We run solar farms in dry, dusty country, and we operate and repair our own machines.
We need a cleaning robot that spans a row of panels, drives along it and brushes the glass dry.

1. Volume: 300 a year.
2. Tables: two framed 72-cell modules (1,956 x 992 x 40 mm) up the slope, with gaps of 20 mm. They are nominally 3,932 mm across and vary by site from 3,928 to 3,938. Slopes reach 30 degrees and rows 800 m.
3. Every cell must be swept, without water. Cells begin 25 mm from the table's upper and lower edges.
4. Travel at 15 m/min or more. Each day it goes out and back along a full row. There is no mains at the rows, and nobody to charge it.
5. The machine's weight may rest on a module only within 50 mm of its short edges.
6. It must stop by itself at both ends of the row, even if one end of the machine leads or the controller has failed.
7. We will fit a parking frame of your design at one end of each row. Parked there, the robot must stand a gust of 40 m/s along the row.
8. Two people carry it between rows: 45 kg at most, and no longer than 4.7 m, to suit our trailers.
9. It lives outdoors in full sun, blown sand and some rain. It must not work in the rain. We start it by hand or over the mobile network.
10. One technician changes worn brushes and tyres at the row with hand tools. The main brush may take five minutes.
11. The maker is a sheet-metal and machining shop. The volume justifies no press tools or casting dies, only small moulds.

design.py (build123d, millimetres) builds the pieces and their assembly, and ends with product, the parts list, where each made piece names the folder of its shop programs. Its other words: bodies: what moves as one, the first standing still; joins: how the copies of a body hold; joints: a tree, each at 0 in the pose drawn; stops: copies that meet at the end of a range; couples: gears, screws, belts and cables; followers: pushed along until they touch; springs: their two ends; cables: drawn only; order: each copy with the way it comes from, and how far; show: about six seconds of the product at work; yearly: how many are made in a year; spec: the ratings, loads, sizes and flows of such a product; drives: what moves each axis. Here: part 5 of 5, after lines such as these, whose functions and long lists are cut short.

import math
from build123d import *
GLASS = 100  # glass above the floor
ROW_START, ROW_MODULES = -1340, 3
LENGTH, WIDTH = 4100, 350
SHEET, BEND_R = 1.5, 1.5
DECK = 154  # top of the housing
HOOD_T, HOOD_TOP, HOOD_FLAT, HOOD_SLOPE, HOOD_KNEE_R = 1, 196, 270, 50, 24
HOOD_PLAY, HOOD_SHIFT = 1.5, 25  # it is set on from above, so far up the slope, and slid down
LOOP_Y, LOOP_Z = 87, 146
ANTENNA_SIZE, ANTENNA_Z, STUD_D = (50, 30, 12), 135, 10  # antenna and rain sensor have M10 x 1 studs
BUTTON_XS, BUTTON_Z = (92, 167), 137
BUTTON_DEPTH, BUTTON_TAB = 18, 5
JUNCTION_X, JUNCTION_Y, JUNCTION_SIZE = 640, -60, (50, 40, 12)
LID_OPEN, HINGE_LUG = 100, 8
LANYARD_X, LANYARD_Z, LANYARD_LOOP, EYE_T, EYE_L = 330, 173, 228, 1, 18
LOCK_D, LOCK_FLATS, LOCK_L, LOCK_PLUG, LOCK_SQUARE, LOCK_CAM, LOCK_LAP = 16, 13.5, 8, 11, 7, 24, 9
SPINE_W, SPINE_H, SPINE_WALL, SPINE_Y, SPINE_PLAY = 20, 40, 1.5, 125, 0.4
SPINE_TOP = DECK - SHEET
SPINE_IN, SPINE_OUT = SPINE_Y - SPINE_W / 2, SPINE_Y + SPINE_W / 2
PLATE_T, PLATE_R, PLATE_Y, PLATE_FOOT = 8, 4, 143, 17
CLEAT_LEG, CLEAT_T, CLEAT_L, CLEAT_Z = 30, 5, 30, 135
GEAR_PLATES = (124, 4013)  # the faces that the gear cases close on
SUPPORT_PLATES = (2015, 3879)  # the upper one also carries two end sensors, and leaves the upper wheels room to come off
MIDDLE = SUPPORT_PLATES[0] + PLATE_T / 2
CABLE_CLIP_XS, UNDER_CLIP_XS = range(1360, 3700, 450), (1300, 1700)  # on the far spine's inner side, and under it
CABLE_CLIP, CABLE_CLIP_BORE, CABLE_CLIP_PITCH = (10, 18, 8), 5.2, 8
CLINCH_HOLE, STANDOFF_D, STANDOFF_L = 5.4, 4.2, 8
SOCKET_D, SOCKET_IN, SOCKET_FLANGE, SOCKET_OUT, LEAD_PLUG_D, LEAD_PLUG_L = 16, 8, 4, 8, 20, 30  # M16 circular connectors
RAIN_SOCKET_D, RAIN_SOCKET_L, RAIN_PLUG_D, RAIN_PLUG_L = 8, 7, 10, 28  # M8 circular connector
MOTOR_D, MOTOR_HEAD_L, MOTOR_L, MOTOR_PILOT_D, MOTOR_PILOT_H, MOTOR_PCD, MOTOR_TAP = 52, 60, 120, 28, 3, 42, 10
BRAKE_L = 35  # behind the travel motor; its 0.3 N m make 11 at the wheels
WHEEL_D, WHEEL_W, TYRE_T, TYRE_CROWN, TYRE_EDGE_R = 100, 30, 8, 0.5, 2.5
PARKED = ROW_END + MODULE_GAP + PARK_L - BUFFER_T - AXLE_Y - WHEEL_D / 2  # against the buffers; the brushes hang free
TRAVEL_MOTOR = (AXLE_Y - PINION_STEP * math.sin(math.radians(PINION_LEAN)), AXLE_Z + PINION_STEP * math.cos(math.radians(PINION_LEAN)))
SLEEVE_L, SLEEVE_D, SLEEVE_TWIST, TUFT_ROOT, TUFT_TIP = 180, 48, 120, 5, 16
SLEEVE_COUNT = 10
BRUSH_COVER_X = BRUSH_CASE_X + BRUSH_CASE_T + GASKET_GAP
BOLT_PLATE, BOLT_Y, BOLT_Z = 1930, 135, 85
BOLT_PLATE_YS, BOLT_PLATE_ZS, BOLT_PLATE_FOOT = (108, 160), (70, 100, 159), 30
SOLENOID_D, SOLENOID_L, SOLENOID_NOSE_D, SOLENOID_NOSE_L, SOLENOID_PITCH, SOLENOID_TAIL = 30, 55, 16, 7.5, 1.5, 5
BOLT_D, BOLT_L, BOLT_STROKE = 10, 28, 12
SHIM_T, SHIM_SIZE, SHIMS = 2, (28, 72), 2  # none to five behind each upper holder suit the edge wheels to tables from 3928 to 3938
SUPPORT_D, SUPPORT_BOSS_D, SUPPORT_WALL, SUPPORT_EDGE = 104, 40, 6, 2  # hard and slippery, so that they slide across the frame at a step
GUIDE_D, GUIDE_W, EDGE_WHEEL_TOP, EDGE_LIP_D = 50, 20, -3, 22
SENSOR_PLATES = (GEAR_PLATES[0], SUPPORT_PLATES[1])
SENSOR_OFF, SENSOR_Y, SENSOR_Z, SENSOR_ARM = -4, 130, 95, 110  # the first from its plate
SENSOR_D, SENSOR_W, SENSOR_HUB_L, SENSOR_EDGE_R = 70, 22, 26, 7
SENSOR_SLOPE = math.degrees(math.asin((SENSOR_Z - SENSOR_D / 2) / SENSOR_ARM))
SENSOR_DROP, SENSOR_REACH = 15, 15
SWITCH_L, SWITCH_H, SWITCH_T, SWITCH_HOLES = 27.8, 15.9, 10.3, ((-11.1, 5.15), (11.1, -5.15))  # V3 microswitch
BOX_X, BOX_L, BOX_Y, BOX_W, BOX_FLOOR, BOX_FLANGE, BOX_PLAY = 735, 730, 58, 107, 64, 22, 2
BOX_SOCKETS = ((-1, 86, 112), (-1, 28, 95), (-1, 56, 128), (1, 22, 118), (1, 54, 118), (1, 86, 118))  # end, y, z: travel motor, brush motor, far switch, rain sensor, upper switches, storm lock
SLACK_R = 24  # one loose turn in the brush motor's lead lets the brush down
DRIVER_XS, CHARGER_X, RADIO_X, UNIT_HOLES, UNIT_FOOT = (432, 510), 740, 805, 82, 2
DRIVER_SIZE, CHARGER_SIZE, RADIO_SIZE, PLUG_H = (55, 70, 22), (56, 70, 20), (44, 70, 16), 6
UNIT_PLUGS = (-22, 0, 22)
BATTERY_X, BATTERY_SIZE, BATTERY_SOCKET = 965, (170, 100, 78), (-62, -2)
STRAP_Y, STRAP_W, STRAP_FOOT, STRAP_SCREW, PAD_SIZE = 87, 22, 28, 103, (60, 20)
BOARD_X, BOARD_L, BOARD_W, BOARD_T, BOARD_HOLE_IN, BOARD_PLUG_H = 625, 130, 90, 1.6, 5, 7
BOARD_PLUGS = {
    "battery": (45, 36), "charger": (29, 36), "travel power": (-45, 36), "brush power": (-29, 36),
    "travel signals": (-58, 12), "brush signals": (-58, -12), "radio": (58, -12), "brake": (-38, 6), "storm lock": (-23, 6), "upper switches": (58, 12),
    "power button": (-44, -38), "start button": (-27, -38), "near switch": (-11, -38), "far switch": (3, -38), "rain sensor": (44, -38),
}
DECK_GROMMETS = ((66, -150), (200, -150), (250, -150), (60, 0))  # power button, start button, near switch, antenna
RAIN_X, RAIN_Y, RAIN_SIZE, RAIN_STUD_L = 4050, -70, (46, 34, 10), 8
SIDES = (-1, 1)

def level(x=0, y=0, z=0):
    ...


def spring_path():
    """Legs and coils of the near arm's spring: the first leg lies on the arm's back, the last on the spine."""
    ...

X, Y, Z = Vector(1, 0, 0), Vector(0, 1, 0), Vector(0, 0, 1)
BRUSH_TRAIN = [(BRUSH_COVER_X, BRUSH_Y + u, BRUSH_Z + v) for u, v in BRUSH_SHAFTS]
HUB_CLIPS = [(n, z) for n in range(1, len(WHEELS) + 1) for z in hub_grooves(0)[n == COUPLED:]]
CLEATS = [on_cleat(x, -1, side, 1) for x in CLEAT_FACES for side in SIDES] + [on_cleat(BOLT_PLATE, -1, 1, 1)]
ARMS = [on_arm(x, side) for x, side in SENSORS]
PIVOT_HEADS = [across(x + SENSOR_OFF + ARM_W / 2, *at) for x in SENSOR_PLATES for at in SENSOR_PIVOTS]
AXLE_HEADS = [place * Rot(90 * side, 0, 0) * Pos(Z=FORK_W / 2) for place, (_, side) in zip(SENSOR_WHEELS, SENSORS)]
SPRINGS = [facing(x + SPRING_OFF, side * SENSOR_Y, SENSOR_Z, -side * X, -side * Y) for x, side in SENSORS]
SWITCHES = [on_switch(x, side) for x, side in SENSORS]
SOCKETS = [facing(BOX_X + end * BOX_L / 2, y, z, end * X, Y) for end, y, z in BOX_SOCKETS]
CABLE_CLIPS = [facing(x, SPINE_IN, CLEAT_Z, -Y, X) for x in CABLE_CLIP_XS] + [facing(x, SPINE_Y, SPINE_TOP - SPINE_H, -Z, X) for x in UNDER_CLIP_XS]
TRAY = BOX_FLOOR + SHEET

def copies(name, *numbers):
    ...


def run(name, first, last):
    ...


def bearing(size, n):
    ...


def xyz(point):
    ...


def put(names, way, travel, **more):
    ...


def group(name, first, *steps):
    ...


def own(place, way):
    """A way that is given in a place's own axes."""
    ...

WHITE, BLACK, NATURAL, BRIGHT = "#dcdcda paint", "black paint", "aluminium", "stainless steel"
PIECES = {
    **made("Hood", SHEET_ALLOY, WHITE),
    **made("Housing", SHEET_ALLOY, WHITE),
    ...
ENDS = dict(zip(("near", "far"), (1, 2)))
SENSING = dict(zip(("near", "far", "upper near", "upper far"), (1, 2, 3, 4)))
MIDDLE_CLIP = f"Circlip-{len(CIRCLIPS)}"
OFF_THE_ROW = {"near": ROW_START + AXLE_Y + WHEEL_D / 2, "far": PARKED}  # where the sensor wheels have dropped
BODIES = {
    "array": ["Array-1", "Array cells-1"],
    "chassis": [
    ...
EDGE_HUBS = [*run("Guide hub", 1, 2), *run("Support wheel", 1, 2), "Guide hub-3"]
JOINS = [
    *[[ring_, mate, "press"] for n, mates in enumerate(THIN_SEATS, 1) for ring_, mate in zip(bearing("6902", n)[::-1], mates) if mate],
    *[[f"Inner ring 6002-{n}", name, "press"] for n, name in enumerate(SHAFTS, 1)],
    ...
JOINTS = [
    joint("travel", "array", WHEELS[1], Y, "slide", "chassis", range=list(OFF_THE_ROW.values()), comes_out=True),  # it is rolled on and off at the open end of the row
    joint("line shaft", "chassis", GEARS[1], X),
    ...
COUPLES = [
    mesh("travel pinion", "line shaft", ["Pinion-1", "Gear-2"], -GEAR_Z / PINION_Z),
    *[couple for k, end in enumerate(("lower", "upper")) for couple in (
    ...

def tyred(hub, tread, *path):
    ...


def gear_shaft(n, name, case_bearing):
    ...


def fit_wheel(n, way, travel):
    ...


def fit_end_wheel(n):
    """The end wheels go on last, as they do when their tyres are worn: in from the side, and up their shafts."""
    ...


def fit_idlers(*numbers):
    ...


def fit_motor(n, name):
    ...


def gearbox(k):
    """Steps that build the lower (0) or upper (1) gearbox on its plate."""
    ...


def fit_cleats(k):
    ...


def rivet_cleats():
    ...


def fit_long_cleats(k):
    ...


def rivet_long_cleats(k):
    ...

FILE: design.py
def edge_wheel(n, holder, tread=(), clip=(), clamps=()):
    """A wheel on its post, and the post in its holder."""
    return [
        group(f"edge wheel {n}", [EDGE_HUBS[n - 1]], *tread, *[put(bearing("6000", m), -Z, 35) for m in (2 * n - 1, 2 * n)], *clip),
        group(
            f"post {n}", [f"Post-{n}"], put([f"@edge wheel {n}"], -Z, 25), put([f"Washer-{n}"], -Z, 20), put([f"Wheel screw-{n}"], -Z, 25),
            put([holder], Z, 55), put([f"Post bolt-{n}"], -Y, 12), *clamps),
    ]


def fit_guide_wheel(n):
    return [
        *edge_wheel(
            n, f"Post holder-{n}", tread=[put([f"Guide tyre-{n}"], Z, WHEEL_W + 5)], clip=[put([f"Bore circlip-{n + 2}"], -Z, 12)],
            clamps=[put([f"Post bolt-{n + 4}"], -X, 12), put([f"Top bolt-{n}"], X, 15)]),
        put([f"@post {n}"], -Z, 130),
        put(copies("Holder screw", 2 * n - 1, 2 * n), -X, 25),
    ]


def fit_support_wheel(n):
    return [
        *edge_wheel(n + 2, f"Upper holder-{n}", clip=[put([f"Bore circlip-{n}"], -Z, 12)], clamps=[put([f"Post set screw-{n}"], -X, 12)]),
        *[put([copy], X, 10) for copy in run("Shim", SHIMS * (n - 1) + 1, SHIMS * n)],
        put([f"@post {n + 2}"], X, 30),
        put(copies("Shim screw", 2 * n - 1, 2 * n), X, 60),
    ]


def fit_near_wheel():
    return [
        group(
            "near wheel", ["Guide hub-3"], put(["Guide tyre-3"], X, WHEEL_W + 5), *[put(bearing("6000", m), X, 35) for m in (9, 10)],
            put(["Bore circlip-5"], X, 12), put(["Near axle-1"], -X, 25)),
        put(["@near wheel"], X, 40),
        put(["Washer-11"], X, 20),
        put(["Near wheel screw-1"], X, 50),
    ]


def fit_sensor_pins(*numbers):
    return [put(copies("Pivot sleeve", *numbers), -X, 20), put(copies("Stop pin", *numbers), X, 12)]


def fit_strip(n):
    pair = 2 * n - 1, 2 * n
    return [
        group(f"strip {n}", [f"Strip holder-{n}"], put([f"Strip brush-{n}"], -Z, 10), put(copies("Strip screw", *pair), Z, 12)),
        put([f"@strip {n}"], -Z, 60),
        put(copies("Strip washer", *pair), X, 8),
        put(copies("Strip clamp screw", *pair), X, 15),
    ]


def plug_in(n):
    """A socket goes into the control box, and its lead's plug on to it; both come up from below."""
    end = BOX_SOCKETS[n - 1][0]
    path = [[12 * end, 0, 0], [0, 0, -140]]
    return [{"put": [f"Box socket-{n}"], "path": path}, put([f"Socket nut-{n}"], -end * X, 10), {"put": [f"Lead plug-{n}"], "path": path}]


def fit_sensor(n):
    along, out = own(ARMS[n - 1], X), own(ARMS[n - 1], Z)
    return [
        put([f"Limit switch-{n}", f"Switch lever-{n}"], X, 15),
        put([f"Switch screw-{n}", f"Switch clamp screw-{n}"], X, 30),
        put([f"Switch washer-{n}"], -X, 10),
        put([f"Switch nut-{n}"], -X, 10),
        put([f"Arm spring-{n}"], -X, 18),
        group(
            f"sensor {n}", [f"Sensor fork-{n}"], *tyred(f"Sensor hub-{n}", f"Sensor tyre-{n}", along * 50), put([f"Axle pin-{n}"], X, 45), put([f"E-clip-{n + 4}"], own(AXLE_HEADS[n - 1], -X), 12),
            put([f"Sensor arm-{n}"], out, 30), put([f"Reach screw-{n}"], out, 20), put([f"Reach washer-{n}"], -out, 20), put([f"Reach nut-{n}"], -out, 20)),
        put([f"@sensor {n}"], along, 50),
        put([f"Pivot pin-{n}"], X, 45),
        put([f"E-clip-{n}"], own(PIVOT_HEADS[n - 1], -X), 12),
    ]


def clamp_height(*numbers):
    return [put(copies("Washer", *[n + 4 for n in numbers]), X, 15), put(copies("Height screw", *numbers), X, 25)]


def fit_carrier(n, spindle):
    return [
        group(f"carrier {n}", [f"Brush carrier-{n}"], *[put(bearing("6902", m), X, 20) for m in (2 * n + 6, 2 * n + 7)], put([spindle], X, 70), put([f"Circlip-{len(HUB_CLIPS) + n}"], -X, 50)),
        put([f"@carrier {n}"], X, 60),
        *clamp_height(2 * n + 1, 2 * n + 2),
    ]


def fit_brush(n):
    first = SLEEVE_COUNT * (n - 1) + 1
    threaded = [put([f"Brush sleeve-{first + k}"], -X, (k + 1) * SLEEVE_L + 30) for k in range(SLEEVE_COUNT)][::-1]
    return [
        group(
            f"brush {n}", [f"Brush tube-{n}"], put([f"Brush plug-{2 * n}"], X, 30), put([f"Brush plug-{2 * n - 1}"], -X, 30), *threaded,
            put(run("Sleeve screw", first, SLEEVE_COUNT * n), Y, 55)),
        put([f"@brush {n}"], -Z, 120),
        *[put([copy], -Y, 45) for copy in copies("Detent pin", 2 * n - 1, 2 * n)],
    ]


ROBOT_STEPS = [
    *fit_sensor_pins(1, 2),
    *gearbox(0),
    *fit_sensor(1),
    *fit_sensor(2),
    *fit_strip(1),
    group(
        "brush drive", ["Brush cover-1"], put(bearing("6902", 5), -X, 12), put(["Idler pin-7"], -X, 12), *fit_motor(2, "Brush motor"),
        gear_shaft(5, "Drive spindle-1", bearing("6902", 6)), put(["@gear shaft 5"], -X, 40), *fit_idlers(7), put(["Brush gasket-1"], -X, 30),
        put(["Brush case-1"], -X, 30), put(run("Cover screw", 1, 4), X, 20)),
    put(["@brush drive"], X, 30),
    *clamp_height(1, 2),
    *fit_long_cleats(0),
    put(["Near spine-1", "Far spine-1"], Z, 50),
    *rivet_long_cleats(0),
    put(["Line tube-1"], X, 40),
    group("storm lock", ["Bolt plate-1"], put([f"Cleat-{len(CLEATS)}"], -X, 20), put([f"Cleat screw-{len(CLEATS)}"], -X, 15), put(["Storm lock-1", "Storm bolt-1"], -X, 15)),
    put(["@storm lock"], X, LENGTH - BOLT_PLATE + 70),
    group(
        "middle plate", ["Support plate-1"], put(bearing("6902", 7), X, 12), put(run("Keeper washer", 1, 2), X, 8), put(run("Keeper screw", 1, 2), X, 12),
        put(["Middle shaft-1"], -X, 90), put([MIDDLE_CLIP], X, 80), *fit_wheel(5, -X, 80), *fit_wheel(6, X, 80), *fit_cleats(0), *fit_carrier(1, "Middle spindle-1"), *fit_near_wheel()),
    put(["@middle plate"], X, LENGTH - SUPPORT_PLATES[0] + 50),
    put(["Line tube-2"], X, 40),
    put(["Coupling-1"], X, 40),
    put(run("Spring pin", 1, 4), Y, 25),
    group("upper plate", ["Sensor plate-1"], *fit_sensor_pins(3, 4), *fit_sensor(3), *fit_sensor(4), *fit_cleats(1), *fit_carrier(2, "End spindle-1"), *fit_strip(2)),
    put(["@upper plate"], X, LENGTH - SUPPORT_PLATES[1] + 50),
    group("upper gearbox", ["Upper gear plate-1"], *gearbox(1), *fit_long_cleats(1), put(run("Hook", 1, 2), X, 70), put(run("Hook screw", 1, 4), X, 15), *fit_support_wheel(1), *fit_support_wheel(2)),
    put(["@upper gearbox"], X, 220),
    group("upper end", ["Upper end plate-1"], put(run("Loop", 3, 4), X, 15), put(run("Loop screw", 5, 8), -X, 25),
        put(["Power button-2", "Red ring-2", "Power cap-2"], X, 30), put(["Button nut-3"], -X, 25), *fit_cleats(2)),
    put(["@upper end"], X, 40),
    group(
        "lower end", ["Lower end plate-1"], put(run("Loop", 1, 2), -X, 15), put(run("Loop screw", 1, 4), X, 25), *fit_long_cleats(2),
        put(["Antenna-1"], -X, 20), put(["Stud nut-1"], X, 12), put(["Hook-3"], X, 20), put(run("Hook screw", 5, 6), X, 15)),
    put(["@lower end"], -X, 120),
    *rivet_cleats(),
    *rivet_long_cleats(1),
    *rivet_long_cleats(2),
    put(run("Cable clip", 1, len(CABLE_CLIP_XS)), -Y, 10),
    put(run("Cable clip", len(CABLE_CLIP_XS) + 1, len(CABLE_CLIPS)), -Z, 10),
    group("bow", ["Bow-1"], put(run("Clinch nut", 11, 14), -Z, 6)),
    put(["@bow"], Z, 20),
    put(run("Bow rivet", 1, 2), Z, 12),
    *fit_brush(1),
    *fit_brush(2),
    group(
        "housing", ["Housing-1"], put(["Power button-1", "Red ring-1", "Power cap-1"], -Y, 30), put(["Start button-1", "Green ring-1", "Start cap-1"], -Y, 30),
        put(run("Button nut", 1, 2), Y, 25), put(["Lock barrel-1", "Lock plug-1"], -Z, 20), put(["Lock nut-1"], Z, 15),
        put(["Lock cam-1"], Z, 10), put(["Cam washer-1"], Z, 10), put(["Cam screw-1"], Z, 10), put(run("Grommet", 1, 4), Z, 8), put(["Lid gasket-1"], Z, 15)),
    put(["@housing"], Z, 50),
    put(run("Deck screw", 1, 5), Z, 15),
    group(
        "control box", ["Control box-1"], put(run("Clinch nut", 1, 10), -Z, 6), put(run("Standoff", 1, 4), -Z, 12), put(["Drain-1"], -Z, 12),
        put([f"Socket nut-{len(SOCKETS) + 1}"], Z, 100), put(run("Battery pad", 5, 6), Z, 70)),
    put(["@control box"], Z, 110),
    put(run("Deck screw", 6, 11), Z, 15),
    *[step for n in range(1, len(SOCKETS) + 1) for step in plug_in(n)],
    put(["Main board-1", *run("Motor driver", 1, 2), "Solar controller-1", "Radio-1"], Z, 110),
    put([*run("Board screw", 1, 4), *run("Unit screw", 1, 8)], Z, 110),
    put(["Battery-1"], Z, 110),
    group("strap", ["Battery strap-1"], put(run("Battery pad", 1, 4), Y, 30)),
    put(["@strap"], Z, 110),
    put(run("Thumb screw", 1, 2), Z, 110),
    group("hood", ["Hood-1"], put(["Rain sensor-1"], Z, 20), put(["Stud nut-2"], -Z, 20)),
    {"put": ["@hood"], "path": [[HOOD_SHIFT, 0, 0], [0, 0, 100]]},
    put(run("Hood washer", 1, 4), -Z, 4),
    put(run("Hood screw", 1, 4), -Z, 12),
    put(["Band-1"], Z, 100),
    put(run("Band screw", 1, 4), Z, 12),
    {"put": ["Rain plug-1"], "path": [[0, 0, -80], [140, 0, 0]]},
    put(["Lanyard eye-1"], Z, 10),
    put(["Deck screw-12"], Z, 15),
    group("lid", ["Panel frame-1", "Panel laminate-1", "Panel cells-1"], put(["Lanyard eye-2"], -Y, 20), put(["Lanyard rivet-1"], Y, 12)),
    {"put": ["@lid"], "path": [[0, LOCK_LAP + 1, 0], [0, 0, 60]]},
    *[put([f"Fixed leaf-{n}", f"Moving leaf-{n}"], -Y, 15) for n in (1, 2)],
    put(run("Hinge rivet", 1, 16), -Y, 12),
    *[step for n in range(1, 5) for step in fit_end_wheel(n)],
    *fit_guide_wheel(1),
    *fit_guide_wheel(2),
]

# Cables


def via(x, y, z, way, body="chassis"):
    return [body, xyz(level(x, y, z)), xyz(Vector(way).normalized())]


def lead(d, *points):
    return {"d": d, "finish": "black rubber", "through": list(points)}


def on_board(name):
    u, v = BOARD_PLUGS[name]
    return BOARD_X + u, BOX_Y + v, BOX_FLOOR + STANDOFF_L + BOARD_T + BOARD_PLUG_H


def on_unit(x, size, plug):
    return x, BOX_Y + UNIT_PLUGS[plug], TRAY + size[2] + PLUG_H


def jumper(d, start, end, top):
    """Up from one plug, across at the height top, and down on to another."""
    a, b = Vector(start), Vector(end)
    over = Vector(b.X - a.X, b.Y - a.Y).normalized()
    corners = [p + way * over * min(30, 0.45 * math.dist(start[:2], end[:2])) for p, way in ((a, 1), (b, -1))]
    return lead(d, via(*a, Z), *[via(p.X, p.Y, top, over) for p in corners], via(*b, -Z))


def at_plug(k, way=1):
    """The end of a lead that runs into (way 1) or out of its plug on the control box."""
    end, y, z = BOX_SOCKETS[k]
    return via(BOX_X + end * (BOX_L / 2 + SOCKET_FLANGE + LEAD_PLUG_L), y, z, -way * end * X)


def pigtail(k):
    """Where a socket's lead starts inside the box."""
    end, y, z = BOX_SOCKETS[k]
    return via(BOX_X + end * (BOX_L / 2 - SOCKET_IN), y, z, -end * X)


def along_spine(side):
    """Up the far spine in the clips' upper (1) or lower (-1) bore, past the bolt plate, and through the middle plate's window."""
    z = CLEAT_Z + side * CABLE_CLIP_PITCH / 2
    points = [via(x + end * CABLE_CLIP[0], SPINE_IN - CABLE_CLIP[2] / 2, z, X) for x in CABLE_CLIP_XS for end in SIDES]
    return sorted([*points, via(BOLT_PLATE, BOLT_PLATE_YS[0] - 12, z + 6, (1, -0.15, 0.1)), via(MIDDLE, 88, z + 10, X)], key=lambda point: point[1][0])


def past_battery(k, y, plug):
    """From a socket at the box's upper end, over the deck beside the battery, and down on to a plug."""
    end_x, socket_y = BOX_X + BOX_L / 2, min(BOX_SOCKETS[k][1], STRAP_Y - 13)  # clear of the strap's screw
    return [pigtail(k), via(end_x - 30, socket_y - 4, 142, (0, -0.3, 1)), via(end_x - 45, socket_y - 35, 166, (-0.5, -1, 0)), via(end_x - 110, y, 162, -X), via(790, y, 162, -X), via(plug[0] + 30, plug[1] - 8, 160, (-1, 0.5, -0.6)), via(*plug, -Z)]


def through_deck(k):
    return [via(*DECK_GROMMETS[k], DECK + up, Z) for up in (-5, 3)]


def over_deck(k, y, z, plug):
    """From a deck grommet, under the lid, and down on to a plug."""
    x, grommet_y = DECK_GROMMETS[k]
    return [*through_deck(k), via(x + 25, grommet_y + (15 if grommet_y < 0 else 0), z, (1, 0.6 * (grommet_y < 0), 0)), via(plug[0] - 70, y, z, (1, 0.3, 0)), via(*plug, -Z)]


def slack_turn(start, end):
    """Two ends that point up the slope, and between them one rising turn on the side away from the brush."""
    a, b, steps = Vector(start[1]) - Z * GLASS, Vector(end[1]) - Z * GLASS, 8
    first, rise, points = Vector((a.X + b.X) / 2, a.Y, a.Z), Vector(0, b.Y - a.Y, b.Z - a.Z), []
    for k in range(steps + 1):
        angle = math.tau * k / steps
        at = first + Vector(math.sin(angle), 1 - math.cos(angle)) * SLACK_R + rise * k / steps
        way = Vector(math.cos(angle), math.sin(angle)) * SLACK_R + rise / math.tau
        points.append(via(*at, way, (start if 2 * k < steps else end)[0]))
    return [start, *points, end]


def at_switch(n, side=1, way=X):
    """On the normally closed tab of a limit switch, on its upper (1) or lower (-1) side."""
    return via(*(SWITCHES[n - 1] * Pos(SWITCH_L / 2 + 6, 4.5)).position + (2.4 * side, 0, -GLASS), way)


MOTOR_TAIL = PLATE_T + MOTOR_L + 6
BUTTON_TAIL = BUTTON_DEPTH + BUTTON_TAB - 1 - WIDTH / 2
SENSOR_PLATE = SENSOR_PLATES[1]
CABLES = [
    lead(7, via(GEAR_PLATES[0] + MOTOR_TAIL + BRAKE_L, *TRAVEL_MOTOR, X), at_plug(0)),
    lead(6, pigtail(0), via(412, 83, 116, X), via(*on_unit(DRIVER_XS[0], DRIVER_SIZE, 2), -Z)),
    lead(3, pigtail(0), via(420, 98, 128, X), via(545, 80, 126, (1, -0.3, 0)), via(*on_board("brake"), -Z)),
    lead(7, *slack_turn(via(BRUSH_COVER_X + MOTOR_TAIL, *BRUSH_TRAIN[2][1:], X, "brush frame"), at_plug(1))),
    lead(6, pigtail(1), via(DRIVER_XS[0] + 10, 20, 116, X), via(DRIVER_XS[1] - 25, 30, 120, X), via(*on_unit(DRIVER_XS[1], DRIVER_SIZE, 0), -Z)),
    lead(5, at_switch(2), via(200, 150, 60, (1, -0.2, 0.5)), via(262, 122, 92, (1, -0.4, 0.6)), via(295, 84, 132, (0.6, -1, 0.1)), at_plug(2)),
    lead(4, pigtail(2), via(420, 48, 122, X), via(570, 28, 112, X), via(*on_board("far switch"), -Z)),
    lead(4, at_switch(1), via(215, -152, 75, (1, 0.1, 1)), *over_deck(2, -5, 171, on_board("near switch"))),
    lead(4, via(BUTTON_XS[0] - 1.4, BUTTON_TAIL, BUTTON_Z - 5.5, -X), *over_deck(0, 0, 171, on_board("power button"))),
    lead(4, via(BUTTON_XS[1] + 1.4, BUTTON_TAIL, BUTTON_Z - 5.5, X), *over_deck(1, -3, 176, on_board("start button"))),
    lead(4, via(PLATE_T + 7, 0, ANTENNA_Z, X), *over_deck(3, 70, 176, on_unit(RADIO_X, RADIO_SIZE, 2))),
    lead(
        5, at_plug(3, -1), *along_spine(1), via(SENSOR_PLATE, 50, 150, (1, -0.5, 0)), via(GEAR_PLATES[1], -25, 135, (1, -1, 0)),
        via(RAIN_X, RAIN_Y, HOOD_TOP - RAIN_STUD_L - RAIN_PLUG_L, Z)),
    lead(  # the rain plug's branch, to the upper power button
        4, via(RAIN_X, RAIN_Y, HOOD_TOP - RAIN_STUD_L - RAIN_PLUG_L, -Z), via(RAIN_X, RAIN_Y + 25, 130, Y),
        via(LENGTH - BUTTON_DEPTH - BUTTON_TAB, -5.5, LOOP_Z, X)),
    lead(4, *past_battery(3, -26, on_board("rain sensor"))),
    lead(5, at_plug(4, -1), *along_spine(-1), via(SENSOR_PLATE - 140, 104, 108, (1, 0, -0.7)), via(SENSOR_PLATE - 85, 135, 70, (1, 0.8, -0.7)), at_switch(4, -1)),

    lead(
        4, at_switch(4, -1, -X), via(SENSOR_PLATE - 45, 158, 48, (-1, 0, 0.4)), via(SENSOR_PLATE - 70, 147, 135, Z), via(SENSOR_PLATE - 70, SPINE_Y, 160, -Y),
        via(SENSOR_PLATE - 70, -SPINE_Y, 160, -Y), via(SENSOR_PLATE - 70, -147, 135, -Z), via(SENSOR_PLATE - 45, -158, 48, (1, 0, -0.4)), at_switch(3, -1)),
    lead(4, *past_battery(4, -20, on_board("upper switches"))),
    lead(
        4, at_plug(5, -1), *[via(x + end * CABLE_CLIP[0], SPINE_Y - CABLE_CLIP_PITCH / 2, SPINE_TOP - SPINE_H - CABLE_CLIP[2] / 2, X) for x in UNDER_CLIP_XS for end in SIDES],
        via(BOLT_PLATE - SOLENOID_L - SOLENOID_TAIL, BOLT_Y, BOLT_Z, X)),
    lead(4, *past_battery(5, -14, on_board("storm lock"))),
    lead(
        5, via(JUNCTION_X + JUNCTION_SIZE[0] / 2, JUNCTION_Y, 178, X, "lid"), via(740, -125, 175, (1, -0.6, 0), "lid"),
        via(960, -110, 163, (0.3, 1, 0)), via(860, -20, 165, (-1, 0.3, 0)), via(770, 25, 160, (-1, 0.5, -0.3)), via(*on_unit(CHARGER_X, CHARGER_SIZE, 0), -Z)),
    jumper(5, on_unit(CHARGER_X, CHARGER_SIZE, 2), on_board("charger"), 122),
    jumper(6, (BATTERY_X + BATTERY_SOCKET[0], BOX_Y + BATTERY_SOCKET[1], TRAY + BATTERY_SIZE[2] + PLUG_H), on_board("battery"), 172),
    jumper(5, on_board("travel power"), on_unit(DRIVER_XS[0], DRIVER_SIZE, 1), 132),
    jumper(5, on_board("brush power"), on_unit(DRIVER_XS[1], DRIVER_SIZE, 1), 122),
    jumper(4, on_board("travel signals"), on_unit(DRIVER_XS[0], DRIVER_SIZE, 0), 142),
    jumper(4, on_board("brush signals"), on_unit(DRIVER_XS[1], DRIVER_SIZE, 2), 114),
    jumper(4, on_board("radio"), on_unit(RADIO_X, RADIO_SIZE, 0), 114),
    {"d": 2, "finish": BRIGHT, "through": [  # the lanyard's rope
        via(LANYARD_X - EYE_L, SPINE_Y, DECK + 2, -X), via(LANYARD_X - LANYARD_LOOP, SPINE_Y, DECK + 6, -X),
        via(LANYARD_X - LANYARD_LOOP, WIDTH / 2 - 8, LANYARD_Z - 4, X, "lid"), via(LANYARD_X - EYE_L, WIDTH / 2 - SHEET - 2, LANYARD_Z, X, "lid")]},
]


SPEED, BRUSH_SPEED = 300, 857  # mm and degrees a second
ROW_EDGE = ROW_START + SENSOR_Y + SENSOR_ARM * math.cos(math.radians(SENSOR_SLOPE))  # the near sensor wheel is on the last frame


def drive_to(y, start, drop=0):
    """The robot travels from start to y; its brush turns against the wheels, and throws the dust ahead; drop is that of the near sensors."""
    rolling = {"line shaft": WHEEL_D, "middle near wheel": GUIDE_D, **{f"{end} sensor wheel": SENSOR_D for end in SENSING}, **{f"{end} support wheel": SUPPORT_D for end in ENDS}}
    turns = {name: round(math.degrees(-2 * y / d), 1) for name, d in rolling.items()}
    return {"move": {"travel": round(y, 1), "brush": round(y * BRUSH_SPEED / SPEED), "near sensor": drop, "upper near sensor": drop, **turns}, "seconds": round(abs(y - start) / SPEED, 2), "steady": True}


TRIP = [(0, 0), (ROW_EDGE, 0), (ROW_EDGE - 25, 3), (OFF_THE_ROW["near"], SENSOR_DROP)]  # out to the end of the row
SHOW = [
    *[drive_to(y, start, drop) for (start, _), (y, drop) in zip(TRIP, TRIP[1:])],
    *[{"move": {"storm bolt": out}, "seconds": 0.2} for out in (BOLT_STROKE, 0)],  # it goes out whenever the robot stands
    *[drive_to(y, start, drop) for (y, drop), (start, _) in reversed(list(zip([(-500, 0), *TRIP[1:]], TRIP[1:])))],
]

product = {
    "name": "Solar panel cleaning robot",
    "yearly": 300,
    "pieces": PIECES,
    "bodies": BODIES,
    "joins": JOINS,
    "joints": JOINTS,
    "stops": [
        *[{"joint": f"{end} sensor", "at": SENSOR_DROP, "between": [f"Sensor arm-{n}", f"Stop pin-{n}"]} for end, n in SENSING.items()],
        {"joint": "travel", "at": PARKED, "between": ["Tyre-2", "Array-1"]},
        {"joint": "lid", "at": LID_OPEN, "between": ["Moving leaf-1", "Housing-1"]},  # the lanyard comes taut here too, and takes wind and hand
    ],
    "couples": COUPLES,
    "followers": [{"joint": f"{end} switch", "between": [f"Switch lever-{n}", f"Sensor arm-{n}"], "toward": -1} for end, n in SENSING.items()],
    "springs": [
        {"copy": f"Arm spring-{n}", "from": [f"{end} sensor", xyz(SPRINGS[n - 1] * Pos(spring_path()[0] @ 0))], "to": ["chassis", xyz(SPRINGS[n - 1] * Pos(spring_path()[-1] @ 1))]}
        for end, n in SENSING.items()
    ],
    "drives": [
        {"joint": "line shaft", "by": ["Travel motor-1", "Travel motor shaft-1"], "rated": 5.5, "peak": 11, "speed": 480, "brake": True},
        {"joint": "brush", "by": ["Brush motor-1", "Brush motor shaft-1"], "rated": 3, "peak": 6, "speed": BRUSH_SPEED},
        {"joint": "storm bolt", "by": ["Storm lock-1", "Storm bolt-1"], "rated": 4, "peak": 12, "speed": 200},
    ],
    # Supply: the panel (35 V, 1.7 A) charges the battery (24 V, 10 Ah, 15 A) through the solar controller and the main board.
    # Drive rail, 24 V: battery, 15 A fuse, main relay and shunt; it feeds both drivers (8 A each). A diode returns what the motors generate to the battery.
    # Control rail, 24 V: 2 A fuse and both power buttons in series; it feeds relay coil, brake (0.25 A), storm lock (0.33 A), lamp and converter, and precharges the drive rail through a resettable fuse.
    # 5 V rail: converter on the main board, 1 A; it feeds microcontroller, clock, radio and rain sensor, and a 3.3 V regulator for the gyro.
    # Travel motor and its Hall sensors: driver 1, by socket 1. Its brake: an output of the board, by the same lead. Brush motor and its Hall sensors: driver 2, by socket 2.
    # Storm lock: on the brake's output, by the clips under the far spine and socket 6. Whenever the robot stands or has no power, its bolt is out.
    # Skew cut-out: a gyro on the board. An end that is held swings the beam by 4 degrees a second; the controller drops the run signal at 1.2 degrees, backs off and tries again.
    # The robot then stands by 1.7 degrees, and the edge wheels would wedge at 2.1.
    # Each driver has a power lead and a lead for speed, direction, pulses and fault from the board. No plug fits a socket in which it would do harm.
    # Power buttons, which are the emergency stops: either opens the relay, stops the controller and applies the brake. Once released, the controller waits for a new start.
    # Start button: an input. It and the lower power button come up by deck grommets; the upper one is on a branch of the rain sensor's lead.
    # Limit switches, normally closed: the lower and the upper one of each side lie in series in that direction's run signal to driver 1, which also lifts the brake.
    # So either stops the robot without the controller: in 40 from 23 m/min, of the 56 that are left to the middle near wheel at the open end and 50 at the buffers. They come by a deck grommet and sockets 3 and 5.
    # Rain sensor: an input, by its own plug, the clips on the far spine and socket 4.
    # Antenna: coaxial lead to the radio, which has a serial lead to the board.
    # Each lead has a cable tie behind its grommet; the ties are left out, and so are the labels by the buttons
    "cables": CABLES,
    "order": [{"put": ["Array-1", "Array cells-1"]}, group("robot", ["Lower gear plate-1"], *ROBOT_STEPS), put(["@robot"], -Y, WIDTH - ROW_START)],
    "show": SHOW,
    "spec": {
        "grams": 35000,
        "volts": 24,
        "watts": 120,
        "loads": [
            {"on": "Loop-1", "newtons": 200, "way": [0, 0, 1]},  # one of two bearers lifts by one loop
            {"on": "Guide hub-1", "newtons": 730, "way": [-1, 0, 0]},  # wedged with the rated drive, should the skew cut-out fail
            {"on": "Support wheel-1", "newtons": 930, "way": [1, 0, 0]},  # the same, and the robot hangs on this one wheel, on a table of 30 degrees
            {"on": "Storm lock-1", "newtons": 890, "way": [0, 1, 0]},  # parked, in a gust of 40 m/s along the row
            {"joint": "line shaft", "newton_metres": 11},
        ],
    },
}
